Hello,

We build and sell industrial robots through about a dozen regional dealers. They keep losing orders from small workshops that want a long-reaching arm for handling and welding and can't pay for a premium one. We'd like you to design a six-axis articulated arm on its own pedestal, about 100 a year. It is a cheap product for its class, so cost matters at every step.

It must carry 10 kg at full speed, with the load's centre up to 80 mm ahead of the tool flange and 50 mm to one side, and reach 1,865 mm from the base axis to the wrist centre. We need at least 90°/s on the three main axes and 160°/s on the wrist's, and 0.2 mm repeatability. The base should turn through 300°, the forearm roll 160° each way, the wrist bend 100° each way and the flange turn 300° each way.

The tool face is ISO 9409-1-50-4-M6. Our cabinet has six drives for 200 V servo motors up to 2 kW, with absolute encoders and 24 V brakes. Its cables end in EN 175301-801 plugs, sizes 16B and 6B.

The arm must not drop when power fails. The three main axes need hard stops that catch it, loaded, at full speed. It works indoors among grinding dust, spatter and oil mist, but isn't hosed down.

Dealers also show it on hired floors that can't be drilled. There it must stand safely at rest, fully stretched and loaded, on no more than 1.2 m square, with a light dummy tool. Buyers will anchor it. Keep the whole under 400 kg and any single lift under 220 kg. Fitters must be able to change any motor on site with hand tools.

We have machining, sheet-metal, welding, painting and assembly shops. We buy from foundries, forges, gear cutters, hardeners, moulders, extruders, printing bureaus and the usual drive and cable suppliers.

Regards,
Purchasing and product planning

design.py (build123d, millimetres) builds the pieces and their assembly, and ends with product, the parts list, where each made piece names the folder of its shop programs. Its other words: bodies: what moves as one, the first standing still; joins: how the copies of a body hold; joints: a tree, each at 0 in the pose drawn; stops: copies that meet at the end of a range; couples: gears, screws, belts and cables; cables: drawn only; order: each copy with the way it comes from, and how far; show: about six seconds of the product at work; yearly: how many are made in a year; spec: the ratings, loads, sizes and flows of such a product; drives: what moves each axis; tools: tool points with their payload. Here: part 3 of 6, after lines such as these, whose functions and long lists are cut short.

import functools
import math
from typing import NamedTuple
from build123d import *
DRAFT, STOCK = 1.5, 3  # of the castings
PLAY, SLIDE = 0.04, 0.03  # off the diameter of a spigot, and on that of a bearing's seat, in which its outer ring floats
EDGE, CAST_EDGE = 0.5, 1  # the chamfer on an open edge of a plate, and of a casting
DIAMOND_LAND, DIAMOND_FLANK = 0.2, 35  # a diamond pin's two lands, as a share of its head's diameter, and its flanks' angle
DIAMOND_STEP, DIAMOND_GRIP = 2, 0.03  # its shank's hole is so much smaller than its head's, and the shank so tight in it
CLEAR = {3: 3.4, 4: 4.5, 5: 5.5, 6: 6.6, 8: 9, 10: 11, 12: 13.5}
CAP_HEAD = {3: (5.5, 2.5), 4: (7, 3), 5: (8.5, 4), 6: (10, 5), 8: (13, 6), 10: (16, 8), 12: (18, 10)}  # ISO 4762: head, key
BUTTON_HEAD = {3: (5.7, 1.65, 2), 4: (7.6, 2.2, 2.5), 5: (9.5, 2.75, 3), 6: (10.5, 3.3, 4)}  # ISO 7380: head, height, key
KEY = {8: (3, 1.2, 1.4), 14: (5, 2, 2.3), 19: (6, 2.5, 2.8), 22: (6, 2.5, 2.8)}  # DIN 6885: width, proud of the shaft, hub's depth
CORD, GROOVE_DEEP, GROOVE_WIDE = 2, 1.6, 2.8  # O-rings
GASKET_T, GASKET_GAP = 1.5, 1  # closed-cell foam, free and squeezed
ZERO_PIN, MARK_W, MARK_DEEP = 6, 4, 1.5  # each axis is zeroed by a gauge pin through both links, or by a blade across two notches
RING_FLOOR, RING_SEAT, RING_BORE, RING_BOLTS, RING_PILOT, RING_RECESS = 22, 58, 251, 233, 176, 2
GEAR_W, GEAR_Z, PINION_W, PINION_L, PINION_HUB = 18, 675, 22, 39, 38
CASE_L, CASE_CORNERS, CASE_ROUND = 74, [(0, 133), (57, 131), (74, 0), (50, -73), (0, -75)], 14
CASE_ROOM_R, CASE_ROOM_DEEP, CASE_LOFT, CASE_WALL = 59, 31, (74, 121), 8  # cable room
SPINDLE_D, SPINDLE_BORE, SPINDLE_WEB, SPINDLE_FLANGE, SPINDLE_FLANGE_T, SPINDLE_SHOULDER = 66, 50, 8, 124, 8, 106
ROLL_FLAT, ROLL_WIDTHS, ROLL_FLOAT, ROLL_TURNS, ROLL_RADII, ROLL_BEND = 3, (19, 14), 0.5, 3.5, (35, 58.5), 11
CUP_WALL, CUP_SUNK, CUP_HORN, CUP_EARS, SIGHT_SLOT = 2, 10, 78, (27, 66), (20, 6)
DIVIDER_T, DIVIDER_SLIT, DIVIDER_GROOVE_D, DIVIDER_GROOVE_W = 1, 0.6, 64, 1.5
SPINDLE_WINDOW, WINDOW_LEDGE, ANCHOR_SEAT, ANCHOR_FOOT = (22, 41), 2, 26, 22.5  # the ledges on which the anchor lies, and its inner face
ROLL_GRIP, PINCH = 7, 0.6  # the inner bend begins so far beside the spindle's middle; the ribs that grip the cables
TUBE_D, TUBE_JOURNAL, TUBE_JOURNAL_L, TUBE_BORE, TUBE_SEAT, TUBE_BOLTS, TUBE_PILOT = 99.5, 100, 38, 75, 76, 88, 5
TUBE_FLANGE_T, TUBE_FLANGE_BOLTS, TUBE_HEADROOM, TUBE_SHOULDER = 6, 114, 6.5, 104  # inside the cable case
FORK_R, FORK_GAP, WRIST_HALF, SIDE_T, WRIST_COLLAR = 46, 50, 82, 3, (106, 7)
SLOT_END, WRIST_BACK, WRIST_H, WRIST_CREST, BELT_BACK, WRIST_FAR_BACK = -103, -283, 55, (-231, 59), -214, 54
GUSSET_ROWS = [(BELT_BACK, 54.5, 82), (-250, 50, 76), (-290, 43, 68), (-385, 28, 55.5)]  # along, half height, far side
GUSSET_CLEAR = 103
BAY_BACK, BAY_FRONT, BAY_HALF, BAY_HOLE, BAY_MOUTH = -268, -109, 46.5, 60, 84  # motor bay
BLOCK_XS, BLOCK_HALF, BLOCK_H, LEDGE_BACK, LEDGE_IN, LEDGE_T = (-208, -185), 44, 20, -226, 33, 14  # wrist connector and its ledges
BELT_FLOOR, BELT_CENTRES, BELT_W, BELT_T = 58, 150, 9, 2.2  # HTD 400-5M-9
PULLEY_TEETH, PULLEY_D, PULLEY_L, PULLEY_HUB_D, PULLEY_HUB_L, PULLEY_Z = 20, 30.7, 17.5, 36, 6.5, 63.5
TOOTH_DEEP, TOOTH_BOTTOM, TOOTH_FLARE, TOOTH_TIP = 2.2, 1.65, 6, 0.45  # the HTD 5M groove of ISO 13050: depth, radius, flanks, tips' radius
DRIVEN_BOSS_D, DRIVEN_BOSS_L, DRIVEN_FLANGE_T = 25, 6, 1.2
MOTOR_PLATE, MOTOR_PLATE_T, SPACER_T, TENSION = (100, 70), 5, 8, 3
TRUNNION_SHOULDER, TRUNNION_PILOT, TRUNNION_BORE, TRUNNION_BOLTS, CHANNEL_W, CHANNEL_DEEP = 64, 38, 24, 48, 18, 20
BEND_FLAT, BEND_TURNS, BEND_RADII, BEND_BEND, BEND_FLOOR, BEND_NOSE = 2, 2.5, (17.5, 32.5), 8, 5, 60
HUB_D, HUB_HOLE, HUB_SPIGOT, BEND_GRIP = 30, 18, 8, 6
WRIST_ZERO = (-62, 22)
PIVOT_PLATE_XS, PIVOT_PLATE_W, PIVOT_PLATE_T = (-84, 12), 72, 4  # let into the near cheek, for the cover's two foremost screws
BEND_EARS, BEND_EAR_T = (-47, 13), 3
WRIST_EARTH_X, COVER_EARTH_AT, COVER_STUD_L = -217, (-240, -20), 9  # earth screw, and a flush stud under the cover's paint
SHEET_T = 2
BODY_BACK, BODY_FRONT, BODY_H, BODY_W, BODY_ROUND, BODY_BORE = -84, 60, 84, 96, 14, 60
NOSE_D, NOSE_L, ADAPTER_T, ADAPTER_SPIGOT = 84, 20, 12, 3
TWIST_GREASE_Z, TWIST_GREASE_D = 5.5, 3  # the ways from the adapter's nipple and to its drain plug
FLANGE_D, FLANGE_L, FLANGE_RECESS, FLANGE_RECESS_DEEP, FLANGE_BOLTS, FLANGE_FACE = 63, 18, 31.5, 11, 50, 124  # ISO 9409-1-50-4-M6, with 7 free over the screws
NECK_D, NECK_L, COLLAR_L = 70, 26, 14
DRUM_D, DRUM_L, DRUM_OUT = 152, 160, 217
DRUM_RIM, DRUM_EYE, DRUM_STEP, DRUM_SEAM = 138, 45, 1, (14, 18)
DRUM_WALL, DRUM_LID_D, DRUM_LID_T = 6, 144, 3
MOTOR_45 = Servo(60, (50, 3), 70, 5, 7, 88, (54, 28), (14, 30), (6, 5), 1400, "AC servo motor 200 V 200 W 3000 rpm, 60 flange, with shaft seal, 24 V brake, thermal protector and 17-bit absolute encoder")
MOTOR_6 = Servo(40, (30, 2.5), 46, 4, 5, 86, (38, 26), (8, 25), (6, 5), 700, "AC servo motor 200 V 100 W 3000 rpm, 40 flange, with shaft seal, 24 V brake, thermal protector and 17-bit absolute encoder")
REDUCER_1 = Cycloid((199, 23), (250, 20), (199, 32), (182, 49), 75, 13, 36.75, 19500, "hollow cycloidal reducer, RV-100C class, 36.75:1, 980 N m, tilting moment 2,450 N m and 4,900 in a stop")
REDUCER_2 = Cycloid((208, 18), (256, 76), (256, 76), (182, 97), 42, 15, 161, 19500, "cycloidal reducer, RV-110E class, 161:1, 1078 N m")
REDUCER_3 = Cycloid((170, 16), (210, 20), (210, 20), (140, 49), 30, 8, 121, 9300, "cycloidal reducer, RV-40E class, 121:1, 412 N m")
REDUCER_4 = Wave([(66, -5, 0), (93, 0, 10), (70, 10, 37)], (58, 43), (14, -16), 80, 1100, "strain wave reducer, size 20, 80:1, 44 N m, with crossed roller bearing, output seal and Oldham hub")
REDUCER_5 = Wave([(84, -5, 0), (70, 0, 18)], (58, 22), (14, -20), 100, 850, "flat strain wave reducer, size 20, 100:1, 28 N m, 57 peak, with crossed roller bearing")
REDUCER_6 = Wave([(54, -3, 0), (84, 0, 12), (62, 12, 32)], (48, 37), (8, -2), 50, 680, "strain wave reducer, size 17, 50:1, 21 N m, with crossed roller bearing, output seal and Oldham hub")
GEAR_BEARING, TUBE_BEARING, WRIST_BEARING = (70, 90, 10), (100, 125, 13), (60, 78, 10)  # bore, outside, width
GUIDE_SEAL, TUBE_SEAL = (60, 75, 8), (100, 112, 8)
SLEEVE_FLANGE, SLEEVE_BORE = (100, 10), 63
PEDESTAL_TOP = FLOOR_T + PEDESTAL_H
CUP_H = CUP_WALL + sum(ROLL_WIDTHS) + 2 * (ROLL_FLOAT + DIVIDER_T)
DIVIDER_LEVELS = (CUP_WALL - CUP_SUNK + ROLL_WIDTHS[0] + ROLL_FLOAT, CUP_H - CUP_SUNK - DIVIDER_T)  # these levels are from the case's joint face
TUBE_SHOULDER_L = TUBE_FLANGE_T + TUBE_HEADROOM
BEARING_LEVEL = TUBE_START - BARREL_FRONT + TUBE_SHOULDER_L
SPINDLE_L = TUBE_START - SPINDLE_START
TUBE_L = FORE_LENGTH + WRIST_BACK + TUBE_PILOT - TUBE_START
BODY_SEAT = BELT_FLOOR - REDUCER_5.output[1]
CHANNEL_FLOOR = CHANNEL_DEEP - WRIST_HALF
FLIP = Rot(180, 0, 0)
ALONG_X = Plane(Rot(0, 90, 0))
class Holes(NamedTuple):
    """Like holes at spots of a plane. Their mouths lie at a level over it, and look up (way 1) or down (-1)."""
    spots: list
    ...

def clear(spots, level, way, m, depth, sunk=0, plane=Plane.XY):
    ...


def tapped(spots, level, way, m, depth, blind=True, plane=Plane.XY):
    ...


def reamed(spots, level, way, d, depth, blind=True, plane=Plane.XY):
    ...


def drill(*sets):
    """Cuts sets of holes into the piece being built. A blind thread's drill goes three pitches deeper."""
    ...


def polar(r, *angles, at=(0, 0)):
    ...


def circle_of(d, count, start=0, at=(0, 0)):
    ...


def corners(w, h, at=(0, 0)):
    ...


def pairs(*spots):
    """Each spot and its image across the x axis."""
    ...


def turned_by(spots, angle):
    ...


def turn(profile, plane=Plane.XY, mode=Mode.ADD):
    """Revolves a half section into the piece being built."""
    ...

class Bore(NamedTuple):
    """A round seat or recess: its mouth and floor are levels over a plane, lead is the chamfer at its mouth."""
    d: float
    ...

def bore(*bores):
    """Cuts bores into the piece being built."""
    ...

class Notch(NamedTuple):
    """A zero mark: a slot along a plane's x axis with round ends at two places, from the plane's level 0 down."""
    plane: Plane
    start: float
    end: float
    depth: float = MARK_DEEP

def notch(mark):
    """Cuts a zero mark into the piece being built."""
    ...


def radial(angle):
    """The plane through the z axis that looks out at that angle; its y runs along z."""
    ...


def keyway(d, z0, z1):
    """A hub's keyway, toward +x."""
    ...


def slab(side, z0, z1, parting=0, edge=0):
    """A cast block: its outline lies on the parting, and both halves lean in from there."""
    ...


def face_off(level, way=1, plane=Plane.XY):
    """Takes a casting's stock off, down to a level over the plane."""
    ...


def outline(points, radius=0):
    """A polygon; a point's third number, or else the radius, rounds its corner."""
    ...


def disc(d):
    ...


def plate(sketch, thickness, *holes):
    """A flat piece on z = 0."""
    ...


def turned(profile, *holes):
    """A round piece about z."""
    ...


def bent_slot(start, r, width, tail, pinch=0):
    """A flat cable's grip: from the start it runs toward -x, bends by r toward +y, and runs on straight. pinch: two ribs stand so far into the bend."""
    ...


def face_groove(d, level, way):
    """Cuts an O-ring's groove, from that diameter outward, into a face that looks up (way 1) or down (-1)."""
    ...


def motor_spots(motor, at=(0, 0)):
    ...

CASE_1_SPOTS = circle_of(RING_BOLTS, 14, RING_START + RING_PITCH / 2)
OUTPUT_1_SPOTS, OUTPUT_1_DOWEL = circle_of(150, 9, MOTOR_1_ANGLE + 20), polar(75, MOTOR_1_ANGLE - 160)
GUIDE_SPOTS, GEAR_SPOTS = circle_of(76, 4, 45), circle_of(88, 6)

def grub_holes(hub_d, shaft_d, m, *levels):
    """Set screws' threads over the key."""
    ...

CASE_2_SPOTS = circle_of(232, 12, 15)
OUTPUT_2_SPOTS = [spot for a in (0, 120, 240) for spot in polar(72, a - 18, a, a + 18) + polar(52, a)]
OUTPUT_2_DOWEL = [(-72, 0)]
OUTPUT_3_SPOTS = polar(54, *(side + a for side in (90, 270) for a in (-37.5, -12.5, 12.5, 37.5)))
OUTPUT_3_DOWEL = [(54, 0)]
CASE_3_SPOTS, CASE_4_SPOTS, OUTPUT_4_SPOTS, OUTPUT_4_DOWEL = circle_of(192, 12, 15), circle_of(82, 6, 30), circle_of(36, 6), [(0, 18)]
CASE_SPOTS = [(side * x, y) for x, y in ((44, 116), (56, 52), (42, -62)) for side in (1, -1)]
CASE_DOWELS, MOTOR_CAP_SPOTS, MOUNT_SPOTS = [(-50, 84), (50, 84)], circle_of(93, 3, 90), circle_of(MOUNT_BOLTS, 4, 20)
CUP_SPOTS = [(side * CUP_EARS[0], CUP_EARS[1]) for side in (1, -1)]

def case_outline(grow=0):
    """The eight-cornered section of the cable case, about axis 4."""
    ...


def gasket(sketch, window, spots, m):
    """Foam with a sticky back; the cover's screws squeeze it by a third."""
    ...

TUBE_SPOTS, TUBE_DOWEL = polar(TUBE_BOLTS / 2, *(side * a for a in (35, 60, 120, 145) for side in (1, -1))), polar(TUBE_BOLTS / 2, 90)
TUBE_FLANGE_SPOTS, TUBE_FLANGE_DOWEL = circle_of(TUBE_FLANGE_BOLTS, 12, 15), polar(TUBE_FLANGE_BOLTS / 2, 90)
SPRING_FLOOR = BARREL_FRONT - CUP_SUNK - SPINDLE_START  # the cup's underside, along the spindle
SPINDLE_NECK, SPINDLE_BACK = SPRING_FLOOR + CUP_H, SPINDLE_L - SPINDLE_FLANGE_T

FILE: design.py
SPINDLE_PROFILE = [(0, 0), (REDUCER_4.output[0], 0), (REDUCER_4.output[0], -4, 0.5), (SPINDLE_D, -4, 0.5), (SPINDLE_D, SPINDLE_NECK),
                   (SPINDLE_SHOULDER, SPINDLE_NECK, 0.5), (SPINDLE_SHOULDER, SPINDLE_BACK), (SPINDLE_FLANGE, SPINDLE_BACK, 0.5),
                   (SPINDLE_FLANGE, SPINDLE_L, 0.5), (TUBE_SEAT - PLAY, SPINDLE_L), (TUBE_SEAT - PLAY, SPINDLE_L + 4, 0.5),
                   (SPINDLE_BORE, SPINDLE_L + 4, 2), (SPINDLE_BORE, SPINDLE_WEB), (0, SPINDLE_WEB)]
SPINDLE_HOLES = [clear(OUTPUT_4_SPOTS, SPINDLE_WEB, 1, 6, SPINDLE_WEB), tapped(TUBE_FLANGE_SPOTS, SPINDLE_L, 1, 5, SPINDLE_FLANGE_T, blind=False),
                 reamed(TUBE_FLANGE_DOWEL, SPINDLE_L, 1, 5 - DIAMOND_STEP, 5.2), reamed(OUTPUT_4_DOWEL, 0, -1, 5, SPINDLE_WEB, blind=False)]
SPINDLE_WINDOW_Z = SPINDLE_NECK - DIVIDER_T - SPINDLE_WINDOW[1] / 2
DIVIDER_GROOVES = [(top - DIVIDER_GROOVE_W, top) for top in (SPRING_FLOOR + CUP_SUNK + z + DIVIDER_T for z in DIVIDER_LEVELS)]


def spindle_window(ledge=0, play=0):
    return Plane.XZ.offset(SPINDLE_D / 2) * outline(corners(SPINDLE_WINDOW[0] - 2 * ledge - play, SPINDLE_WINDOW[1] - play, (0, SPINDLE_WINDOW_Z)), 4.5)


def divider_grooves():
    for z0, z1 in DIVIDER_GROOVES:
        turn([(DIVIDER_GROOVE_D, z0), (SPINDLE_D + 2, z0), (SPINDLE_D + 2, z1), (DIVIDER_GROOVE_D, z1)], mode=Mode.SUBTRACT)


def make_roll_spindle():
    """With tube, bearing, anchor, dividers and cup it is a cartridge, which is wound in the open and tried through its travel on the bench.
    It is screwed to reducer 4 down the tube's bore, with a screw-holding bit on a 500 extension."""
    with BuildPart() as spindle:
        turn(SPINDLE_PROFILE)
        divider_grooves()
        extrude(spindle_window(), SPINDLE_D / 2 - ANCHOR_SEAT, dir=(0, 1, 0), mode=Mode.SUBTRACT)
        extrude(spindle_window(WINDOW_LEDGE), SPINDLE_D / 2 - 10, dir=(0, 1, 0), mode=Mode.SUBTRACT)
        drill(*SPINDLE_HOLES)
    return spindle.part


def make_roll_anchor():
    """It lies flush on the ledges of the spindle's window, under the divider and the cup's floor. The window's walls keep its ribbed slot shut on the flat cables."""
    with BuildPart() as anchor:
        for ledge, floor in ((0, ANCHOR_SEAT), (WINDOW_LEDGE + 0.2, ANCHOR_FOOT)):
            extrude(spindle_window(ledge, 0.2), SPINDLE_D / 2 - floor, dir=(0, 1, 0))
        Cylinder(SPINDLE_D / 2, 2 * SPINDLE_L, mode=Mode.INTERSECT)
        divider_grooves()
        slot = bent_slot((ROLL_GRIP, -ROLL_RADII[0]), ROLL_BEND, ROLL_FLAT + 0.2, ROLL_BEND, PINCH)
        extrude(Pos(0, 0, SPRING_FLOOR + CUP_WALL) * slot, CUP_H, dir=(0, 0, 1), mode=Mode.SUBTRACT)
    return anchor.part


CUP_R = TUBE_BEARING[1] / 2 - 0.2
CUP_HOLES = [clear(CUP_SPOTS, CUP_SUNK + 2 * CUP_WALL, 1, 3, 2 * CUP_WALL)]


def make_roll_cup():
    """Axis 4's clock spring lies in it, gripped by the ribbed slot of its horn; slots in its floor and wall show the turns.
    The 1,030 of cable wind by 240 degrees and unwind by 205."""
    x, y = CUP_EARS
    with BuildPart() as cup:
        turn([(0, 0), (2 * CUP_R, 0, 0.5), (2 * CUP_R, CUP_H, 0.5), (0, CUP_H)])
        extrude(Pos(0, 0, CUP_SUNK) * outline(corners(2 * x + 9, 2 * (y + 5 - SPINDLE_D / 2), (0, SPINDLE_D / 2)), 4.5), 2 * CUP_WALL, dir=(0, 0, 1))
        extrude(outline(corners(14, 2 * (CUP_HORN - ROLL_RADII[1]), (-ROLL_BEND, ROLL_RADII[1])), 3), CUP_H, dir=(0, 0, 1))
        bore(Bore(2 * (CUP_R - CUP_WALL), CUP_H, CUP_WALL), Bore(SPINDLE_D + 2, CUP_WALL, 0))
        with Locations((0, ROLL_RADII[1] + ROLL_BEND)):
            Cylinder(ROLL_BEND - ROLL_FLAT / 2 - 1, CUP_H, align=(Align.CENTER, Align.CENTER, Align.MIN))
        extrude(Pos(0, 0, CUP_WALL) * bent_slot((0, ROLL_RADII[1]), ROLL_BEND, ROLL_FLAT + 0.2, 2 * ROLL_BEND, PINCH), CUP_H, dir=(0, 0, 1), mode=Mode.SUBTRACT)
        with BuildSketch():
            with PolarLocations(sum(ROLL_RADII) / 2 + 1, 3, 30):
                SlotOverall(*SIGHT_SLOT)
        extrude(amount=CUP_WALL, mode=Mode.SUBTRACT)
        with BuildSketch(*(radial(a).offset(CUP_R) for a in (30, 150, 270))):
            with Locations((0, (CUP_SUNK + CUP_H) / 2)):
                SlotOverall(*SIGHT_SLOT, rotation=90)
        extrude(amount=-2 * CUP_WALL, mode=Mode.SUBTRACT)
        drill(*CUP_HOLES)
    return cup.part


def make_roll_divider():
    """One stands between the two coils and one between coil and flange. Sprung open at its slanted slit, it snaps into a groove of the spindle."""
    with BuildSketch() as ring:
        Circle(CUP_R - CUP_WALL - 0.3)
        Circle(DIVIDER_GROOVE_D / 2 + 0.25, mode=Mode.SUBTRACT)
        with Locations((0, 0.7 * SPINDLE_D / 2)):
            Rectangle(CUP_R, DIVIDER_SLIT, align=(Align.MIN, Align.CENTER), mode=Mode.SUBTRACT)
    return plate(ring.sketch, DIVIDER_T)


CASE_BEARING_TOP = BEARING_LEVEL + TUBE_BEARING[2] + 1

CASE_SEAL_TOP = CASE_BEARING_TOP + TUBE_SEAL[2]
CASE_BORES = {"bearing seat": Bore(TUBE_BEARING[1] + SLIDE, 0, CASE_BEARING_TOP, lead=1), "seal seat": Bore(TUBE_SEAL[1], CASE_BEARING_TOP, CASE_SEAL_TOP, lead=0.5),
              "tube hole": Bore(TUBE_JOURNAL + 2, CASE_SEAL_TOP, CASE_L)}
CASE_HOLES = [clear(CASE_SPOTS, CASE_L, 1, 6, CASE_L, sunk=4), reamed(CASE_DOWELS, 0, -1, 6, 9)]
CASE_MARK = Notch(Plane(Pos(0, 0, CASE_L) * Rot(0, 0, 90)), TUBE_JOURNAL / 2 - 1, TUBE_JOURNAL / 2 + 10)


@functools.cache
def case_casting():
    with BuildPart() as body:
        add(slab(case_outline(), -STOCK, CASE_L, -STOCK))
        fillet(body.faces().sort_by(Axis.Z)[-1].edges(), 3)
    return body.part


def case_room():
    """The clock spring's room: round the spindle, and up to the hump's window."""
    with BuildSketch() as plan:
        Circle(CASE_ROOM_R)
        add(outline([(-CASE_LOFT[0] / 2, 0, 0), (CASE_LOFT[0] / 2, 0, 0), (CASE_LOFT[0] / 2 - 3, CASE_LOFT[1]), (3 - CASE_LOFT[0] / 2, CASE_LOFT[1])], 16))
        fillet([v for v in plan.vertices() if 20 < v.Y < CASE_ROOM_R], 12)
    with BuildPart() as room:
        add(slab(plan.sketch, -STOCK, CASE_ROOM_DEEP, -STOCK))
        add(slab(outline(corners(CASE_LOFT[0] - 10, 48, (0, CASE_LOFT[1] - 26)), 15), -STOCK, CASE_L - CASE_WALL, -STOCK))
    return room.part


def make_cable_case():
    """It slides over the tube's bearing, and goes on with flange sealant. Drawn forward along the tube, it bares the clock spring, its plugs and that bearing."""
    with BuildPart() as case:
        add(case_casting())
        add(case_room(), mode=Mode.SUBTRACT)
        face_off(0, -1)
        bore(*CASE_BORES.values())
        drill(*CASE_HOLES)
        notch(CASE_MARK)
    return case.part


TUBE_PROFILE = [(TUBE_BORE, 7), (TUBE_SEAT, 6), (TUBE_SEAT, 0, 0.5), (SPINDLE_FLANGE, 0, 0.5), (SPINDLE_FLANGE, TUBE_FLANGE_T, 0.5),
                (TUBE_SHOULDER, TUBE_FLANGE_T, 0.5), (TUBE_SHOULDER, TUBE_SHOULDER_L), (TUBE_JOURNAL, TUBE_SHOULDER_L),
                (TUBE_JOURNAL, TUBE_JOURNAL_L), (TUBE_D, TUBE_JOURNAL_L + 1), (TUBE_D, TUBE_L, 0.5), (TUBE_BORE, TUBE_L, 0.5)]
TUBE_HOLES = [clear(TUBE_FLANGE_SPOTS, TUBE_FLANGE_T, 1, 5, TUBE_FLANGE_T), reamed(TUBE_FLANGE_DOWEL, 0, -1, 5, 3.5),
              tapped(TUBE_SPOTS, TUBE_L, 1, 6, 13.5), reamed(TUBE_DOWEL, TUBE_L, 1, 5, 7.5)]
TUBE_MARK = Notch(Plane((0, TUBE_D / 2, 0), (0, 0, 1), (0, 1, 0)), TUBE_JOURNAL_L + 4, TUBE_JOURNAL_L + 12)


def make_forearm_tube():
    """Its journal carries the forearm's bearing close behind the seal, as far from reducer 4 as the cable case allows.
    On the bench it is screwed to the spindle and trued to that one's seat; then the bearing is pressed on, with a ring under the spindle's flange.
    With the bearing levered forward and the twelve screws undone, tube, cable case and wrist come off as one."""
    with BuildPart() as tube:
        turn(TUBE_PROFILE)
        drill(*TUBE_HOLES)
        notch(TUBE_MARK)
    return tube.part


# ================================================================ axes 5 and 6
CASE_5_SPOTS, OUTPUT_5_SPOTS, OUTPUT_5_DOWEL, TRUNNION_SPOTS = circle_of(77, 8, 22.5), circle_of(28, 6), [(0, 22)], circle_of(TRUNNION_BOLTS, 4, 45)
MOTOR_5_AT = (-BELT_CENTRES, 0)
PLATE_SPOTS = corners(82, 48)
NEAR_SPOTS = pairs((-95, 17), (-111, 50.5), (-275, 44)) + [(WRIST_CREST[0], 53)]
PIVOT_SPOTS, BLOCK_SPOTS, PIVOT_PLATE_SPOTS = pairs((0, 17)), pairs((-190, 17)), pairs((-36, 29), (-77, 29))
PIVOT_SUNK = PIVOT_PLATE_T - GASKET_GAP
LEDGE_FACE, LEDGE_Y, COLLAR_BACK = BLOCK_H - WRIST_HALF, (LEDGE_IN + BAY_HALF) / 2 - 1, WRIST_BACK - WRIST_COLLAR[1]
LEDGE_SPOTS = pairs((sum(BLOCK_XS) / 2, LEDGE_Y))
FAR_SPOTS = pairs((-38, 34), (-111, 50), (-206, 49))
SLOT_SPOTS = corners(60, WRIST_H + BAY_HALF)
WRIST_BORES = {"reducer seat": Bore(REDUCER_5.steps[1][0], BELT_FLOOR, FORK_GAP, lead=0.5), "bearing seat": Bore(WRIST_BEARING[1] + SLIDE, -WRIST_HALF, -FORK_GAP, lead=0.5),
               "tube seat": Bore(TUBE_D + PLAY, COLLAR_BACK, WRIST_BACK + TUBE_PILOT, plane=ALONG_X)}
WRIST_HOLES = [tapped(CASE_5_SPOTS, BELT_FLOOR, 1, 3, BELT_FLOOR - FORK_GAP, blind=False),
               tapped([(MOTOR_5_AT[0] + x, y) for x, y in PLATE_SPOTS], BELT_FLOOR, 1, 5, BELT_FLOOR - FORK_GAP, blind=False),
               tapped(FAR_SPOTS, WRIST_HALF, 1, 4, 8.5), tapped(NEAR_SPOTS, -WRIST_HALF, -1, 4, 8.5),
               tapped(LEDGE_SPOTS, LEDGE_FACE, -1, 4, 8.5), tapped([(WRIST_EARTH_X, LEDGE_Y)], LEDGE_FACE, -1, 4, 8.5),
               reamed([WRIST_ZERO], PIVOT_SUNK - WRIST_HALF, -1, ZERO_PIN, WRIST_HALF - PIVOT_SUNK - FORK_GAP, blind=False),
               tapped(PIVOT_PLATE_SPOTS, PIVOT_SUNK - WRIST_HALF, -1, 4, 9), tapped(pairs(BEND_EARS), CHANNEL_FLOOR, -1, 3, 7.5)]
WRIST_END_HOLES = [clear(TUBE_SPOTS, BAY_BACK, 1, 6, BAY_BACK - WRIST_BACK - TUBE_PILOT, plane=ALONG_X), reamed(TUBE_DOWEL, WRIST_BACK + TUBE_PILOT, -1, 5, 5.5, plane=ALONG_X),
                   tapped(SLOT_SPOTS, SLOT_END, 1, 3, 7, plane=ALONG_X)]


def wrist_outline(back):
    """The fork's round nose and the box behind it, from the side."""
    crest = [(*WRIST_CREST, 100), (back, WRIST_H - 2, 5)] if back < WRIST_CREST[0] else [(back, WRIST_H + 3, 5)]
    with BuildSketch() as side:
        add(outline([(0, -FORK_R, 0), (0, FORK_R, 0), (SLOT_END + 1, FORK_R, 0), (SLOT_END, WRIST_H, 0), *crest, (back, -WRIST_H, 5), (SLOT_END, -WRIST_H, 0)]))
        Circle(FORK_R)
    return side.sketch


@functools.cache
def wrist_casting():
    """The fork and its box, the collar round the tube, and the gusset that runs from the belt side along the tube. The parting is y = 0."""
    half, back, step, tail = WRIST_HALF + 1.5 * STOCK, WRIST_BACK - 1.5, BELT_BACK - 1.5, GUSSET_ROWS[-1][0]
    from_above = lambda points: Plane.XZ * slab(outline(points), -70, 70)
    with BuildPart() as gusset:
        loft([Plane.YZ.offset(x) * outline([(-y, 0, 0), (y, 0, 0), (y, z - 2, 0.3 * y), (0, z, 0), (-y, z - 2, 0.3 * y)]) for x, y, z in GUSSET_ROWS])
        add(from_above([(tail + 1, -10), (0, -10), (0, 2 * half), (tail + 1, 2 * half)]), mode=Mode.INTERSECT)
    with BuildPart() as collar:
        turn([(0, COLLAR_BACK - 1), (WRIST_COLLAR[0], COLLAR_BACK - 1), (WRIST_COLLAR[0] - 0.5, WRIST_BACK + 1), (0, WRIST_BACK + 1)], ALONG_X)
        add(from_above([(COLLAR_BACK - 0.5, -half), (0, -half), (0, half), (COLLAR_BACK - 0.5, half)]), mode=Mode.INTERSECT)
    with BuildPart() as body:
        extrude(wrist_outline(back - 1), 2 * half, both=True)
        add(from_above([(2 * FORK_R, -half), (2 * FORK_R, half), (step, half), (step, WRIST_FAR_BACK), (back, WRIST_FAR_BACK), (back, -half)]), mode=Mode.INTERSECT)
        add([gusset.part, collar.part])
    return body.part


def bay_outline():
    return outline([(BAY_BACK, -BAY_HALF), (BAY_FRONT, -BAY_HALF), (BAY_FRONT, BAY_HALF), (BAY_BACK, BAY_HALF)], 3)


def wrist_room():
    """The fork's gap, the motor bay, which opens to the near side past the connector's two ledges, and the tube's room in the gusset."""
    with BuildPart() as room:
        with Locations((SLOT_END, 0)):
            Box(FORK_R - SLOT_END, 2 * WRIST_H, 2 * FORK_GAP, align=(Align.MIN, Align.CENTER, Align.CENTER))
            Box(30, 2 * BAY_HALF, BAY_MOUTH)
        extrude(Pos(0, 0, FORK_GAP) * bay_outline(), FORK_GAP + WRIST_HALF + 2 * STOCK, dir=(0, 0, -1))
        with Locations(*((LEDGE_BACK, side * (LEDGE_IN + 10), LEDGE_FACE - STOCK) for side in (1, -1))):
            Box(BLOCK_XS[1] - LEDGE_BACK, 20, LEDGE_T + STOCK, align=(Align.MIN, Align.CENTER, Align.MIN), mode=Mode.SUBTRACT)
        turn([(0, BAY_BACK), (BAY_HOLE, BAY_BACK), (BAY_HOLE, COLLAR_BACK), (GUSSET_CLEAR, COLLAR_BACK), (GUSSET_CLEAR, GUSSET_ROWS[-1][0]), (0, GUSSET_ROWS[-1][0])], ALONG_X)
    return room.part


def ledge_seat():
    return outline([(LEDGE_BACK - 8, -BAY_HALF), (BLOCK_XS[1] + 8, -BAY_HALF), (BLOCK_XS[1] + 8, BAY_HALF), (LEDGE_BACK - 8, BAY_HALF)], 7)


def belt_pocket():
    with BuildSketch() as pocket:
        Circle(REDUCER_5.steps[0][0] / 2 + 0.5)
        add(outline([(0, -22, 0), (0, 22, 0), (-BELT_CENTRES, 22, 0), (-BELT_CENTRES, -22, 0)]))
        add(outline(corners(MOTOR_PLATE[0] + 2 * TENSION + 2, MOTOR_PLATE[1] + 6, MOTOR_5_AT), 9))
    return pocket.sketch


def motor_window():
    x, half = MOTOR_5_AT[0], MOTOR_45.side / 2
    with BuildSketch() as window:
        add(outline(corners(2 * (half + TENSION + 1), 2 * half + 4, MOTOR_5_AT), 7))
        add(outline([(x - 18, 0, 0), (x + 18, 0, 0), (x + 18, half + 8, 7), (x - 18, half + 8, 7)]))
    return window.sketch


def cable_channel():
    return outline([(0, -CHANNEL_W / 2), (0, CHANNEL_W / 2), (BAY_FRONT - 10, CHANNEL_W / 2), (BAY_FRONT - 10, -CHANNEL_W / 2)], 7)


def pivot_outline(play=0):
    x0, x1 = PIVOT_PLATE_XS
    return outline(corners(x1 - x0 + play, PIVOT_PLATE_W + play, ((x0 + x1) / 2, 0)), 7)


def pivot_seat():
    return pivot_outline(0.6)


def ear_pocket():
    """Room for the bend cup's ears, from the bearing's bore back."""
    x, y = BEND_EARS
    return outline(corners(34, 2 * y + 14, (x + 9, 0)), 6.5)


def make_wrist_housing():
    with BuildPart() as housing:
        add(wrist_casting())
        add(wrist_room(), mode=Mode.SUBTRACT)
        face_off(WRIST_HALF)
        face_off(-WRIST_HALF, -1)
        extrude(Pos(0, 0, BELT_FLOOR) * belt_pocket(), WRIST_HALF - BELT_FLOOR, dir=(0, 0, 1), mode=Mode.SUBTRACT)
        extrude(Pos(0, 0, FORK_GAP) * motor_window(), BELT_FLOOR - FORK_GAP, dir=(0, 0, 1), mode=Mode.SUBTRACT)
        for pocket, deep in ((cable_channel(), CHANNEL_DEEP), (ear_pocket(), CHANNEL_DEEP), (pivot_seat(), PIVOT_SUNK)):
            extrude(Pos(0, 0, -WRIST_HALF) * pocket, deep, dir=(0, 0, 1), mode=Mode.SUBTRACT)
        extrude(Pos(0, 0, LEDGE_FACE) * ledge_seat(), BLOCK_H, dir=(0, 0, -1), mode=Mode.SUBTRACT)
        bore(*WRIST_BORES.values())
        drill(*WRIST_HOLES, *WRIST_END_HOLES)
    return housing.part


NEAR_COVER_HOLES = [clear(NEAR_SPOTS + BLOCK_SPOTS, 0, -1, 4, SIDE_T), clear(PIVOT_SPOTS, 0, -1, 4, SIDE_T), Holes([COVER_EARTH_AT], 0, -1, 4, SIDE_T)]
FAR_COVER_HOLES = [clear(FAR_SPOTS, SIDE_T, 1, 4, SIDE_T)]
SLOT_COVER_HOLES = [clear(SLOT_SPOTS, SHEET_T, 1, 3, SHEET_T)]
PIVOT_PLATE_HOLES = [clear(PIVOT_PLATE_SPOTS, 0, -1, 4, PIVOT_PLATE_T, sunk=2.4), tapped(PIVOT_SPOTS, 0, -1, 4, PIVOT_PLATE_T, blind=False), Holes([WRIST_ZERO], 0, -1, ZERO_PIN + 2, PIVOT_PLATE_T)]


def make_pivot_plate():
    """It stands proud of the cheek by the squeezed gasket's thickness; the two screws at axis 5 draw the wiring cover's nose down on it."""
    return plate(pivot_outline(), PIVOT_PLATE_T, *PIVOT_PLATE_HOLES)


def make_wiring_cover():
    with BuildPart() as cover:
        extrude(wrist_outline(WRIST_BACK), SIDE_T, dir=(0, 0, 1))
        chamfer(cover.faces().sort_by(Axis.Z)[0].edges(), EDGE)
        drill(*NEAR_COVER_HOLES)
    return cover.part


def make_belt_cover():
    return plate(wrist_outline(BELT_BACK), SIDE_T, *FAR_COVER_HOLES)


def make_slot_cover():
    return plate(outline(corners(2 * FORK_GAP - 2, 2 * WRIST_H), 3), SHEET_T, *SLOT_COVER_HOLES)


def make_wiring_gasket():
    bay = outline([(BAY_BACK, -BAY_HALF), (BLOCK_XS[0] - 2, -BAY_HALF), (BLOCK_XS[0] - 2, BAY_HALF), (BAY_BACK, BAY_HALF)], 3)
    return gasket(wrist_outline(WRIST_BACK), [bay, pivot_outline(1.5), disc(WRIST_BEARING[1])], NEAR_SPOTS + BLOCK_SPOTS, 4)


def make_belt_gasket():
    return gasket(wrist_outline(BELT_BACK), belt_pocket(), FAR_SPOTS, 4)


def make_slot_gasket():
    return gasket(outline(corners(2 * FORK_GAP - 2, 2 * WRIST_H), 3), outline(corners(BAY_MOUTH, 2 * BAY_HALF), 1), SLOT_SPOTS, 3)


SPACER_HOLES = [clear(motor_spots(MOTOR_45), SPACER_T, 1, 5, SPACER_T)]


def make_motor_spacer():
    """It sets motor 5 back, so that its shaft ends inside the pulley."""
    with BuildSketch() as flat:
        RectangleRounded(MOTOR_45.side + 2, MOTOR_45.side + 2, 6)
        Circle(MOTOR_45.spigot[0] / 2 + 0.15, mode=Mode.SUBTRACT)
    return plate(flat.sketch, SPACER_T, *SPACER_HOLES)


MOTOR_PLATE_HOLES = [tapped(motor_spots(MOTOR_45), MOTOR_PLATE_T, 1, 5, MOTOR_PLATE_T, blind=False)]
MOTOR_PLATE_SLOTS = clear(PLATE_SPOTS, MOTOR_PLATE_T, 1, 5, MOTOR_PLATE_T)


def make_motor_plate():
    """Its slots let motor 5 slide back to tension the belt."""
    with BuildSketch() as flat:
        RectangleRounded(*MOTOR_PLATE, 8)
        Circle(MOTOR_45.spigot[0] / 2 + 0.15, mode=Mode.SUBTRACT)
        with Locations(*PLATE_SPOTS):
            SlotCenterToCenter(TENSION, CLEAR[5], mode=Mode.SUBTRACT)
    return plate(flat.sketch, MOTOR_PLATE_T, *MOTOR_PLATE_HOLES)


PULLEY_PROFILE = [(MOTOR_45.shaft[0], 0, 0.5), (PULLEY_HUB_D, 0, 0.3), (PULLEY_HUB_D, PULLEY_HUB_L), (PULLEY_D, PULLEY_HUB_L), (PULLEY_D, PULLEY_L, 0.3), (MOTOR_45.shaft[0], PULLEY_L, 0.5)]
PULLEY_HOLES = grub_holes(PULLEY_HUB_D, MOTOR_45.shaft[0], 4, PULLEY_HUB_L / 2)
TOOTH_ROOT = PULLEY_D / 2 - TOOTH_DEEP + TOOTH_BOTTOM  # centre of a groove's round bottom
DRIVEN_TEETH_END = PULLEY_L - DRIVEN_FLANGE_T
DRIVEN_PROFILE = [(MOTOR_45.shaft[0], 0, 0.5), (DRIVEN_BOSS_D, 0, 0.3), (DRIVEN_BOSS_D, DRIVEN_BOSS_L), (PULLEY_D, DRIVEN_BOSS_L, 0.3), (PULLEY_D, DRIVEN_TEETH_END),
                  (PULLEY_HUB_D, DRIVEN_TEETH_END), (PULLEY_HUB_D, PULLEY_L, 0.2), (MOTOR_45.shaft[0], PULLEY_L, 0.5)]
DRIVEN_HOLES = grub_holes(DRIVEN_BOSS_D, MOTOR_45.shaft[0], 3, DRIVEN_BOSS_L / 2)


def tooth_flank():
    """Half a groove on +x: where its round bottom ends, where the tip's radius begins and ends, and that radius's centre."""
    along, out = Vector(1, 0).rotate(Axis.Z, TOOTH_FLARE), Vector(0, 1).rotate(Axis.Z, TOOTH_FLARE)
    foot = Vector(TOOTH_ROOT, 0) + out * TOOTH_BOTTOM
    beside = foot + out * TOOTH_TIP
    centre = beside + along * (math.sqrt((PULLEY_D / 2 - TOOTH_TIP) ** 2 - beside.dot(out) ** 2) - beside.dot(along))
    return foot, centre - out * TOOTH_TIP, centre.normalized() * PULLEY_D / 2, centre


def toothed_pulley(profile, z0, z1, holes):
    """HTD 5M, with teeth from z0 to z1."""
    foot, shoulder, tip, _ = tooth_flank()
    with BuildSketch() as groove:
        with BuildLine():
            RadiusArc((TOOTH_ROOT - TOOTH_BOTTOM, 0), foot, TOOTH_BOTTOM)
            Line(foot, shoulder)
            RadiusArc(shoulder, tip, -TOOTH_TIP)
            Polyline(tip, tip * 1.1, (1.1 * tip.X, 0), (TOOTH_ROOT - TOOTH_BOTTOM, 0))
        make_face()
        mirror(about=Plane.XZ)
    with BuildPart() as pulley:
        turn(profile)
        with BuildSketch(Plane.XY.offset(z0)):
            with PolarLocations(0, PULLEY_TEETH):
                add(groove.sketch)
        extrude(amount=z1 - z0, mode=Mode.SUBTRACT)
        keyway(MOTOR_45.shaft[0], 0, PULLEY_L)
        drill(*holes)
    return pulley.part


def make_motor_pulley():
    """Its hub guides the belt's inner edge."""
    return toothed_pulley(PULLEY_PROFILE, PULLEY_HUB_L, PULLEY_L, PULLEY_HOLES)


def make_driven_pulley():
    """Its flange guides the belt's outer edge."""
    return toothed_pulley(DRIVEN_PROFILE, DRIVEN_BOSS_L, DRIVEN_TEETH_END, DRIVEN_HOLES)


TRUNNION_L = -CHANNEL_FLOOR - BODY_W / 2
TRUNNION_PROFILE = [(TRUNNION_BORE, -TRUNNION_L, 0.5), (WRIST_BEARING[0], -TRUNNION_L, 0.5), (WRIST_BEARING[0], WRIST_BEARING[2] - TRUNNION_L), (TRUNNION_SHOULDER, WRIST_BEARING[2] - TRUNNION_L),
                    (TRUNNION_SHOULDER, 0, 0.5), (TRUNNION_PILOT - PLAY, 0), (TRUNNION_PILOT - PLAY, 5, 0.5), (TRUNNION_BORE, 5, 2)]
TRUNNION_HOLES = [clear(TRUNNION_SPOTS, -TRUNNION_L, -1, 4, TRUNNION_L, sunk=5)]
BEND_ROOM = CHANNEL_DEEP - BEND_FLOOR - 0.5  # the clock spring's height in its cup
BEND_CUP_R = WRIST_BEARING[1] / 2 - 0.2
BEND_CUP_HOLES = [clear(pairs(BEND_EARS), CHANNEL_DEEP - BEND_EAR_T, -1, 3, BEND_EAR_T), Holes(PIVOT_SPOTS, 0, -1, 5.5, BEND_FLOOR)]


def make_trunnion():
    """The near pivot of axis 5. It turns with the wrist body, and motor 6's leads pass through it; the seal of its bearing shuts the fork's side."""
    return turned(TRUNNION_PROFILE, *TRUNNION_HOLES)


def make_bend_hub():
    """It is glued into the trunnion. The flat cables are potted in its slot, which leads them in on a bend."""
    with BuildPart() as hub:
        turn([(HUB_HOLE, -BEND_ROOM, 0.5), (HUB_D, -BEND_ROOM, 0.5), (HUB_D, 0), (TRUNNION_BORE - 0.1, 0), (TRUNNION_BORE - 0.1, HUB_SPIGOT, 0.5), (HUB_HOLE, HUB_SPIGOT, 1)])
        extrude(Rot(0, 0, 90) * bent_slot((BEND_GRIP, -BEND_RADII[0]), BEND_BEND, 2 * BEND_FLAT + 0.2, BEND_BEND), BEND_ROOM, dir=(0, 0, -1), mode=Mode.SUBTRACT)
    return hub.part


def make_bend_cup():
    """Axis 5's clock spring lies in it, and is potted in the slot of its nose. The 390 of cable wind and unwind by 190 degrees either way.
    Two ears beside the nose are screwed to the cheek."""
    low, high, (x, y) = PIVOT_SUNK + 0.3, BEND_FLOOR + BEND_ROOM, BEND_EARS
    with BuildPart() as cup:
        turn([(0, low), (2 * BEND_CUP_R, low), (2 * BEND_CUP_R, high, 0.5), (0, high)])
        extrude(Pos(0, 0, low) * outline(corners(BEND_NOSE, CHANNEL_W - 0.4, (-BEND_NOSE / 2, 0)), 2), high - low, dir=(0, 0, 1))
        extrude(Pos(0, 0, CHANNEL_DEEP) * outline(corners(10, 2 * y + 10, (x, 0)), 4.5), BEND_EAR_T, dir=(0, 0, -1))
        bore(Bore(2 * (BEND_CUP_R - CUP_WALL), high, BEND_FLOOR))
        slot = bent_slot((BEND_BEND, BEND_RADII[1]), BEND_BEND, 2 * BEND_FLAT + 0.2, BEND_NOSE)
        extrude(Pos(0, 0, BEND_FLOOR) * Rot(0, 0, 90) * slot, CHANNEL_DEEP, dir=(0, 0, 1), mode=Mode.SUBTRACT)
        drill(*BEND_CUP_HOLES)
    return cup.part


CASE_6_SPOTS, OUTPUT_6_SPOTS, TAIL_SPOTS = circle_of(73, 6), circle_of(22, 6), corners(72, 60)
TOOL_SPOTS, TOOL_DOWEL, OUTPUT_6_DOWEL = circle_of(FLANGE_BOLTS, 4, 45), polar(FLANGE_BOLTS / 2, 90), [(0, -20)]
BODY_HOLES = [clear(OUTPUT_5_SPOTS, BODY_BORE / 2, -1, 5, BODY_SEAT - BODY_BORE / 2), tapped(CASE_6_SPOTS, BODY_FRONT, 1, 4, 12.5, plane=ALONG_X),
              tapped(TAIL_SPOTS, BODY_BACK, -1, 4, 8, plane=ALONG_X), reamed(OUTPUT_5_DOWEL, BODY_SEAT, 1, 4, 6.5),
              tapped(TRUNNION_SPOTS, -BODY_W / 2, -1, 4, 8.5), reamed([WRIST_ZERO], -BODY_W / 2, -1, ZERO_PIN, 8)]
BODY_RECESS = BELT_FLOOR - REDUCER_5.steps[1][2] - 1
BODY_BORES = {"motor bay": Bore(BODY_BORE, BODY_FRONT, BODY_BACK, plane=ALONG_X, lead=0.5), "reducer recess": Bore(REDUCER_5.steps[1][0] + 2, BODY_W / 2, BODY_RECESS),
              "reducer seat": Bore(REDUCER_5.output[0], BODY_RECESS, BODY_SEAT, lead=0.5), "cable hole": Bore(TRUNNION_PILOT, -BODY_W / 2, -20, lead=0.5),
              "screw seat": Bore(TRUNNION_PILOT, 20, BODY_BORE / 2)}


def body_outline():
    return outline(corners(BODY_W, BODY_H), BODY_ROUND)


def make_wrist_body():
    """Reducer 5's crossed roller locates it; the trunnion's bearing floats in the near cheek."""
    with BuildPart() as body:
        extrude(ALONG_X.offset(BODY_BACK) * body_outline(), BODY_FRONT - BODY_BACK, dir=(1, 0, 0))
        bore(*BODY_BORES.values())
        drill(*BODY_HOLES)
    return body.part


TAIL_HOLES = [clear(TAIL_SPOTS, 0, -1, 4, SHEET_T)]


def make_tail_cover():
    return plate(body_outline(), SHEET_T, *TAIL_HOLES)


def make_tail_gasket():
    return gasket(body_outline(), disc(BODY_BORE), TAIL_SPOTS, 4)


ADAPTER_PROFILE = [(MOTOR_6.spigot[0], -ADAPTER_SPIGOT, 0.5), (BODY_BORE - PLAY, -ADAPTER_SPIGOT, 0.5), (BODY_BORE - PLAY, 0), (NOSE_D, 0, 0.5), (NOSE_D, ADAPTER_T, 0.5),
                   (REDUCER_6.steps[0][0], ADAPTER_T, 0.5), (REDUCER_6.steps[0][0], ADAPTER_T - 3.5), (MOTOR_6.spigot[0], ADAPTER_T - 3.5, 0.5)]
ADAPTER_HOLES = [clear(CASE_6_SPOTS, ADAPTER_T, 1, 4, ADAPTER_T), tapped(motor_spots(MOTOR_6), -ADAPTER_SPIGOT, -1, 4, 7.6)]
ADAPTER_WAYS = [Holes([(0, TWIST_GREASE_Z)], NOSE_D / 2, 1, TWIST_GREASE_D, (NOSE_D - MOTOR_6.spigot[0]) / 2 + 1, plane=radial(a)) for a in (90, 270)]
ADAPTER_PORTS = [tapped(way.spots, way.level, 1, 6, 7.5, plane=way.plane) for way in ADAPTER_WAYS]
MOTOR_6_GROOVE = MOTOR_6.spigot[0] + 3
NOSE_PROFILE = [(REDUCER_6.steps[2][0] + 0.2, 0, 0.5), (NOSE_D, 0, 0.5), (NOSE_D, NOSE_L, 0.5), (REDUCER_6.steps[2][0] + 0.2, NOSE_L, 0.3)]
NOSE_HOLES = [clear(CASE_6_SPOTS, NOSE_L, 1, 4, NOSE_L, sunk=5)]
FLANGE_SEAT = BODY_FRONT + ADAPTER_T + REDUCER_6.output[1] - (FLANGE_FACE - FLANGE_L)
FLANGE_PROFILE = [(0, FLANGE_SEAT), (REDUCER_6.output[0], FLANGE_SEAT), (REDUCER_6.output[0], 0, 0.5), (FLANGE_D, 0, 0.5), (FLANGE_D, FLANGE_L, 0.5),
                  (FLANGE_RECESS, FLANGE_L, 0.5), (FLANGE_RECESS, FLANGE_L - FLANGE_RECESS_DEEP), (0, FLANGE_L - FLANGE_RECESS_DEEP)]
FLANGE_HOLES = [clear(OUTPUT_6_SPOTS, FLANGE_L - FLANGE_RECESS_DEEP, 1, 4, FLANGE_L - FLANGE_RECESS_DEEP - FLANGE_SEAT), tapped(TOOL_SPOTS, FLANGE_L, 1, 6, 10),
                reamed(TOOL_DOWEL, FLANGE_L, 1, 6, 7.5), reamed(OUTPUT_6_DOWEL, FLANGE_SEAT, -1, 4, 6.5)]
NOSE_MARK = Notch(Plane(Pos(0, 0, NOSE_L) * Rot(0, 0, 90)), FLANGE_D / 2 + 5, NOSE_D / 2 + 1)
FLANGE_MARK = Notch(Plane(Rot(0, 0, 90) * FLIP), FLANGE_D / 2 + MARK_W, FLANGE_D / 2, 5)
NECK_PROFILE = [(0, -4), (FLANGE_RECESS - PLAY, -4, 0.5), (FLANGE_RECESS - PLAY, 0), (NOSE_D, 0, 1), (NOSE_D, COLLAR_L, 1), (NECK_D, COLLAR_L), (NECK_D, NECK_L), (0, NECK_L)]
NECK_HOLES = [clear(TOOL_SPOTS, NECK_L, 1, 6, NECK_L, sunk=15), reamed(TOOL_DOWEL, NECK_L, 1, 6, NECK_L, blind=False), tapped([(0, 0)], NECK_L, 1, 12, NECK_L + 4, blind=False)]
DRUM_BORE, DRUM_LID_SEAT, SADDLE_AT = DRUM_D - 2 * DRUM_WALL, DRUM_L / 2 - DRUM_LID_T, DRUM_OUT - FLANGE_FACE
DRUM_PROFILE = [(0, 2 * DRUM_STEP - DRUM_L / 2), (DRUM_EYE, 2 * DRUM_STEP - DRUM_L / 2), (DRUM_EYE, DRUM_STEP - DRUM_L / 2), (DRUM_RIM, DRUM_STEP - DRUM_L / 2), (DRUM_RIM, -DRUM_L / 2, 0.5),
                (DRUM_D, -DRUM_L / 2, 3), (DRUM_D, DRUM_L / 2, 1.5), (DRUM_LID_D, DRUM_L / 2, 0.3), (DRUM_LID_D, DRUM_LID_SEAT), (DRUM_BORE, DRUM_LID_SEAT),
                (DRUM_BORE, DRUM_WALL - DRUM_L / 2), (0, DRUM_WALL - DRUM_L / 2)]
DRUM_HOLES = [clear([(0, 0)], DRUM_D / 2, 1, 12, DRUM_D, sunk=DRUM_D - DRUM_WALL + 1, plane=ALONG_X)]  # the screw goes in through the front wall


def make_motor_adapter():
    """With an O-ring on each face it shuts reducer 6's grease room; grease goes in at the top and leaves by the plug below."""
    with BuildPart() as adapter:
        turn(ADAPTER_PROFILE)
        face_groove(MOTOR_6_GROOVE, -ADAPTER_SPIGOT, -1)
        drill(*ADAPTER_HOLES, *ADAPTER_WAYS, *ADAPTER_PORTS)
    return adapter.part


def make_wrist_nose():
    with BuildPart() as nose:
        turn(NOSE_PROFILE)
        drill(*NOSE_HOLES)
        notch(NOSE_MARK)
    return nose.part


def make_tool_flange():
    with BuildPart() as flange:
        turn(FLANGE_PROFILE)
        drill(*FLANGE_HOLES)
        notch(FLANGE_MARK)
    return flange.part


def make_drum_adapter():
    """Its saddle keeps the drum from turning."""
    with BuildPart() as adapter:
        turn(NECK_PROFILE)
        drill(*NECK_HOLES)
        with Locations((0, 0, SADDLE_AT)):
            Cylinder(DRUM_D / 2, NOSE_D, rotation=(0, 90, 0), mode=Mode.SUBTRACT)
    return adapter.part


def make_tool_drum():
    """The black drum on the flange: a hollow dummy tool for showing the arm at work."""
    (z0, z1), d = DRUM_SEAM, DRUM_D - 2 * DRUM_STEP
    with BuildPart() as drum:
        turn(DRUM_PROFILE)
        turn([(d, z0), (DRUM_D, z0), (DRUM_D, z1), (d, z1)], mode=Mode.SUBTRACT)
        drill(*DRUM_HOLES)
    return drum.part


def make_drum_lid():
    return plate(disc(DRUM_LID_D - 0.4), DRUM_LID_T)


# ================================================================ bought parts, to their sizes
def rod(d, z0, z1, at=(0, 0), mode=Mode.ADD):
    with Locations((*at, (z0 + z1) / 2)):
        Cylinder(d / 2, abs(z1 - z0), mode=mode)


def hexagon(across_flats, z0, z1, mode=Mode.ADD):
    extrude(Pos(0, 0, z0) * outline(circle_of(across_flats / math.cos(math.pi / 6), 6)), z1 - z0, dir=(0, 0, 1), mode=mode)


def keyed_shaft(d, end, root):
    """A shaft that points down, with its DIN 6885 key toward +x."""
    width, proud, _ = KEY[d]
    turn([(0, end), (d, end, 0.5), (d, root), (0, root)])
    with Locations((0, 0, end + 1)):
        Box(d / 2 + proud, width, 0.75 * (root - end), align=(Align.MIN, Align.CENTER, Align.MIN))


def female(*sets):
    """A bought part's tapped holes, as the product lists them."""
    return [{"male": False, "d": h.d, "pitch": h.pitch, "from": list(a.position), "to": list(b.position)} for h in sets for a, b in zip(h.mouths(), h.mouths(h.depth))]


def male(d, pitch, length):
    return [{"male": True, "d": d, "pitch": pitch, "from": [0, 0, 0], "to": [0, 0, -length]}]


@functools.cache
def make_screw(standard, m, length):
    tip = min(0.12 * m, 0.6)
    with BuildPart() as screw:
        if standard == "ISO4762":
            head, key = CAP_HEAD[m]
            turn([(0, -length), (m, -length, tip), (m, 0), (head, 0), (head, m, 0.1 * m), (0, m)])
            hexagon(key, 0.45 * m, m, Mode.SUBTRACT)
        elif standard == "ISO7380":
            head, high, key = BUTTON_HEAD[m]
            turn([(0, -length), (m, -length, tip), (m, 0), (head, 0), (head, 0.15 * high), (0.9 * head, 0.45 * high), (0.7 * head, 0.8 * high), (0.48 * head, high), (0, high)])
            hexagon(key, 0.35 * high, high, Mode.SUBTRACT)
        else:
            turn([(0, -length), (m, -length, tip), (m, 0), (0, 0)])
            hexagon(m / 2, -0.4 * length, 0, Mode.SUBTRACT)
    return screw.part


@functools.cache
def make_dowel(d, length):
    return turned([(0, 0), (d, 0, 0.1 * d), (d, length, 0.1 * d), (0, length)])


@functools.cache
def make_diamond_pin(d, length, deep):
    """Its round shank is pressed in so deep, up to the shoulder. Its head slips into a blind hole of the other piece, bears on two lands along y and is relieved along x."""
    shank, slope = d - DIAMOND_STEP + DIAMOND_GRIP, math.tan(math.radians(DIAMOND_FLANK))
    waist = (DIAMOND_LAND + slope) * d / 2
    with BuildPart() as pin:
        turn([(0, 0), (shank, 0, 0.1 * d), (shank, deep), (d - PLAY, deep), (d - PLAY, length, 0.1 * d), (0, length)])
        with BuildSketch(Plane.XY.offset(deep)):
            Circle(d)
            Polygon((waist, 0), (0, waist / slope), (-waist, 0), (0, -waist / slope), mode=Mode.SUBTRACT)
        extrude(amount=length - deep, mode=Mode.SUBTRACT)
    return pin.part


@functools.cache
def make_o_ring(bore):
    with BuildPart() as ring:
        Torus((bore + CORD) / 2, CORD / 2)
    return ring.part


def make_bearing_ring(size, inner):
    """The inner ring carries the row of balls."""
    bore, outside, width = size
    part, row = bore + 0.3 * (outside - bore) + 0.1 * (not inner), bore + 0.7 * (outside - bore) + 0.1 * (not inner)
    z0, z1 = 0.25 * width - 0.03 * (not inner), 0.75 * width + 0.03 * (not inner)
    seat = bore if inner else outside
    return turned([(seat, 0, 0.3), (part, 0), (part, z0), (row, z0), (row, z1), (part, z1), (part, width), (seat, width, 0.3)])

def make_lip_seal(bore, outside, width):
    lip = 0.18 * (outside - bore)
    return turned([(bore, 0), (bore + lip, 0), (bore + 2 * lip, width - 2), (outside - 1.5 * lip, width - 2), (outside - 1.5 * lip, 0), (outside, 0, 0.3), (outside, width, 0.3),
                   (bore + lip, width), (bore, 0.3 * width)])


def motor_section(motor):
    """Square, with a flute at each corner for the screws; the large ones have grooves along their sides."""
    flute = motor.circle / math.sqrt(8) - CAP_HEAD[motor.screw][0] / 2 - 0.8
    quarter = [(motor.side / 2, flute, 0.02 * motor.side), (flute, flute, motor.screw / 2), (flute, motor.side / 2, 0.02 * motor.side)]
    with BuildSketch() as section:
        add(outline([(*turned_by([p[:2]], a)[0], p[2]) for a in (0, 90, 180, 270) for p in quarter]))
        if motor.side > 100:
            with PolarLocations(motor.side / 2, 4), GridLocations(0, 1.3 * flute, 1, 2):
                Rectangle(4, 7, mode=Mode.SUBTRACT)
    return section.sketch


def motor_screws(motor):
    return clear(motor_spots(motor), motor.flange_t, 1, motor.screw, motor.flange_t)


def motor_plugs(motor):
    """Where the power lead and the encoder lead enter their plugs, from the flange's side."""
    if motor.side > 100:
        return (2, motor.side / 2 + 20, motor.length - 66), (31, motor.side / 2 + 14, motor.length - 4)
    return [(side * (motor.leads[0] / 2 + 2), (motor.side + motor.leads[0]) / 2 + 1.2, motor.length - 6) for side in (1, -1)]


def angle_plug(mouth, d, reach, foot):
    """A keyed round socket on the motor, with its angle plug."""
    x, y, z = mouth
    with Locations((x, foot, z + reach)):
        Box(d + 6, 5 + (y - foot > d) * 10, d + 6, align=(Align.CENTER, Align.MIN, Align.CENTER))
        Cylinder(d / 2, y - foot + d / 2 + 1, rotation=(-90, 0, 0), align=(Align.CENTER, Align.CENTER, Align.MIN))
    turn([(0, z), (0.7 * d, z, 1), (0.7 * d, z + 8), (0.9 * d, z + 8, 1), (0.9 * d, z + reach), (0, z + reach)], Plane.XY.shift_origin((x, y, 0)))


def motor_inside(motor):
    """The rotor's diameter, and where the stator ends and the brake's disc begins."""
    return 0.46 * motor.side, round(0.68 * motor.length), round(0.68 * motor.length) + 0.06 * motor.length


def motor_groove(motor):
    return motor.spigot[0] + 2


@functools.cache
def make_motor_stator(motor):
    rotor, split_at, _ = motor_inside(motor)
    with BuildPart() as stator:
        extrude(outline(corners(motor.side, motor.side), 0.1 * motor.side), motor.flange_t, dir=(0, 0, 1))
        extrude(motor_section(motor), split_at, dir=(0, 0, 1))
        turn([(0, 0), (motor.spigot[0] - PLAY, 0), (motor.spigot[0] - PLAY, -motor.spigot[1], 0.5), (0, -motor.spigot[1])])
        rod(motor.shaft[0] + 0.1, -motor.spigot[1], split_at, mode=Mode.SUBTRACT)
        rod(rotor + 1, 1.6 * motor.flange_t, split_at, mode=Mode.SUBTRACT)
        if motor.side > 60:
            face_groove(motor_groove(motor), 0, -1)
        drill(motor_screws(motor))
    return stator.part


@functools.cache
def make_motor_brake(motor):
    rotor, split_at, lining = motor_inside(motor)
    with BuildPart() as brake:
        extrude(Pos(0, 0, split_at) * motor_section(motor), motor.length - split_at, dir=(0, 0, 1))
        rod(motor.shaft[0] + 0.1, split_at, motor.length, mode=Mode.SUBTRACT)
        rod(1.4 * rotor + 2, lining, lining + 0.05 * motor.length, mode=Mode.SUBTRACT)
        if motor.side > 100:
            angle_plug(motor_plugs(motor)[0], 30, 42, motor.side / 2)
    return brake.part


@functools.cache
def make_motor_encoder(motor):
    (d, length), z = motor.cap, motor.length
    with BuildPart() as encoder:
        turn([(0.7 * d, z), (d, z), (d, z + length, 0.03 * d), (0, z + length), (0, z + 0.7 * length), (0.7 * d, z + 0.7 * length)])
        if motor.side > 100:
            angle_plug(motor_plugs(motor)[1], 20, 34, 0.33 * d)
        else:
            with Locations((0, 0.4 * d, z + 1)):
                Box(2 * motor.leads[0] + 5, motor.side / 2 + motor.leads[0] + 1.5 - 0.4 * d, 16, align=(Align.CENTER, Align.MIN, Align.MIN))
            for x, y, mouth in motor_plugs(motor):
                rod(motor.leads[0] + 1.6, mouth, z + 2, (x, y))
    return encoder.part


def rotor_thread(motor):
    return tapped([(0, 0)], -motor.shaft[1], -1, *{8: (3, 9), 14: (5, 12)}.get(motor.shaft[0], (6, 17)), blind=False)


@functools.cache
def make_motor_rotor(motor):
    """Shaft, magnets, brake disc and code disc."""
    rotor, split_at, lining = motor_inside(motor)
    with BuildPart() as shaft:
        keyed_shaft(motor.shaft[0], -motor.shaft[1], 0)
        rod(motor.shaft[0], 0, motor.length + 6)
        rod(rotor, 1.6 * motor.flange_t + 0.1, split_at - 0.1)
        rod(1.4 * rotor, lining + 0.1, lining + 0.05 * motor.length - 0.1)
        rod(0.55 * motor.cap[0], motor.length + 6, motor.length + 8)
        drill(rotor_thread(motor))
    return shaft.part


SEAL_H = 6
CASE_SCREWS = {unit.label: clear(spots, level, int(math.copysign(1, level)), m, abs(level), sunk) for unit, spots, level, m, sunk in (
    (REDUCER_1, CASE_1_SPOTS, REDUCER_1.flange[1], 10, 0), (REDUCER_2, CASE_2_SPOTS, REDUCER_2.flange[1], 10, 12), (REDUCER_3, CASE_3_SPOTS, REDUCER_3.flange[1], 8, 8.5),
    (REDUCER_4, CASE_4_SPOTS, REDUCER_4.steps[1][2], 5, 0), (REDUCER_5, CASE_5_SPOTS, REDUCER_5.steps[0][1], 3, 0), (REDUCER_6, CASE_6_SPOTS, REDUCER_6.steps[1][2], 4, 0))}
OUTPUT_THREADS = {unit.label: tapped(spots, unit.output[1], 1, m, depth, blind=False) for unit, spots, m, depth in (
    (REDUCER_1, OUTPUT_1_SPOTS, 12, 20), (REDUCER_2, OUTPUT_2_SPOTS, 12, 21), (REDUCER_3, OUTPUT_3_SPOTS, 10, 18),
    (REDUCER_4, OUTPUT_4_SPOTS, 6, 10), (REDUCER_5, OUTPUT_5_SPOTS, 5, 9), (REDUCER_6, OUTPUT_6_SPOTS, 4, 8))}
OUTPUT_DOWELS = {unit.label: Holes(spots, unit.output[1], 1, d, depth) for unit, spots, d, depth in (
    (REDUCER_1, OUTPUT_1_DOWEL, 10, 10), (REDUCER_2, OUTPUT_2_DOWEL, 10, 10), (REDUCER_3, OUTPUT_3_DOWEL, 8, 10),
    (REDUCER_4, OUTPUT_4_DOWEL, 5, 6), (REDUCER_5, OUTPUT_5_DOWEL, 4, 7), (REDUCER_6, OUTPUT_6_DOWEL, 4, 7))}
CRANK_OPENINGS = {REDUCER_2.label: (circle_of(100, 3, 60), 30), REDUCER_3.label: (circle_of(72, 2), 20)}
SLEEVE_SEAT = GEAR_Z - PEDESTAL_TOP - RING_SEAT
SLEEVE_THREADS = tapped(GEAR_SPOTS, SLEEVE_SEAT, 1, 5, SLEEVE_FLANGE[1], blind=False)
SPIGOT_RING_Z, OUTPUT_LAND = -7, 15  # an output's O-ring groove begins so much under its diameter


def race_levels(unit):
    return -unit.spigot[1], unit.neck[1] - SEAL_H - unit.race


def make_cycloid_case(unit):
    """The ring of pins, with the seats of the main bearings and the seal."""
    (spigot, low), (flange, thick), (neck, top), bore = unit.spigot, unit.flange, unit.neck, unit.output[0] + 0.1
    shoulder = [(flange, thick, 1), (neck, thick), (neck, top, 1)] if neck < flange else [(flange, top, 1.5)]
    groove = [(spigot - PLAY, SPIGOT_RING_Z - GROOVE_WIDE / 2), (spigot - 2 * GROOVE_DEEP, SPIGOT_RING_Z - GROOVE_WIDE / 2),
              (spigot - 2 * GROOVE_DEEP, SPIGOT_RING_Z + GROOVE_WIDE / 2), (spigot - PLAY, SPIGOT_RING_Z + GROOVE_WIDE / 2)]
    return turned([(bore, -low), (spigot - PLAY, -low, 1), *groove, (spigot - PLAY, 0), (flange, 0, 1), *shoulder, (bore + 9.9, top), (bore + 9.9, top - SEAL_H), (bore, top - SEAL_H)],
                  CASE_SCREWS[unit.label])
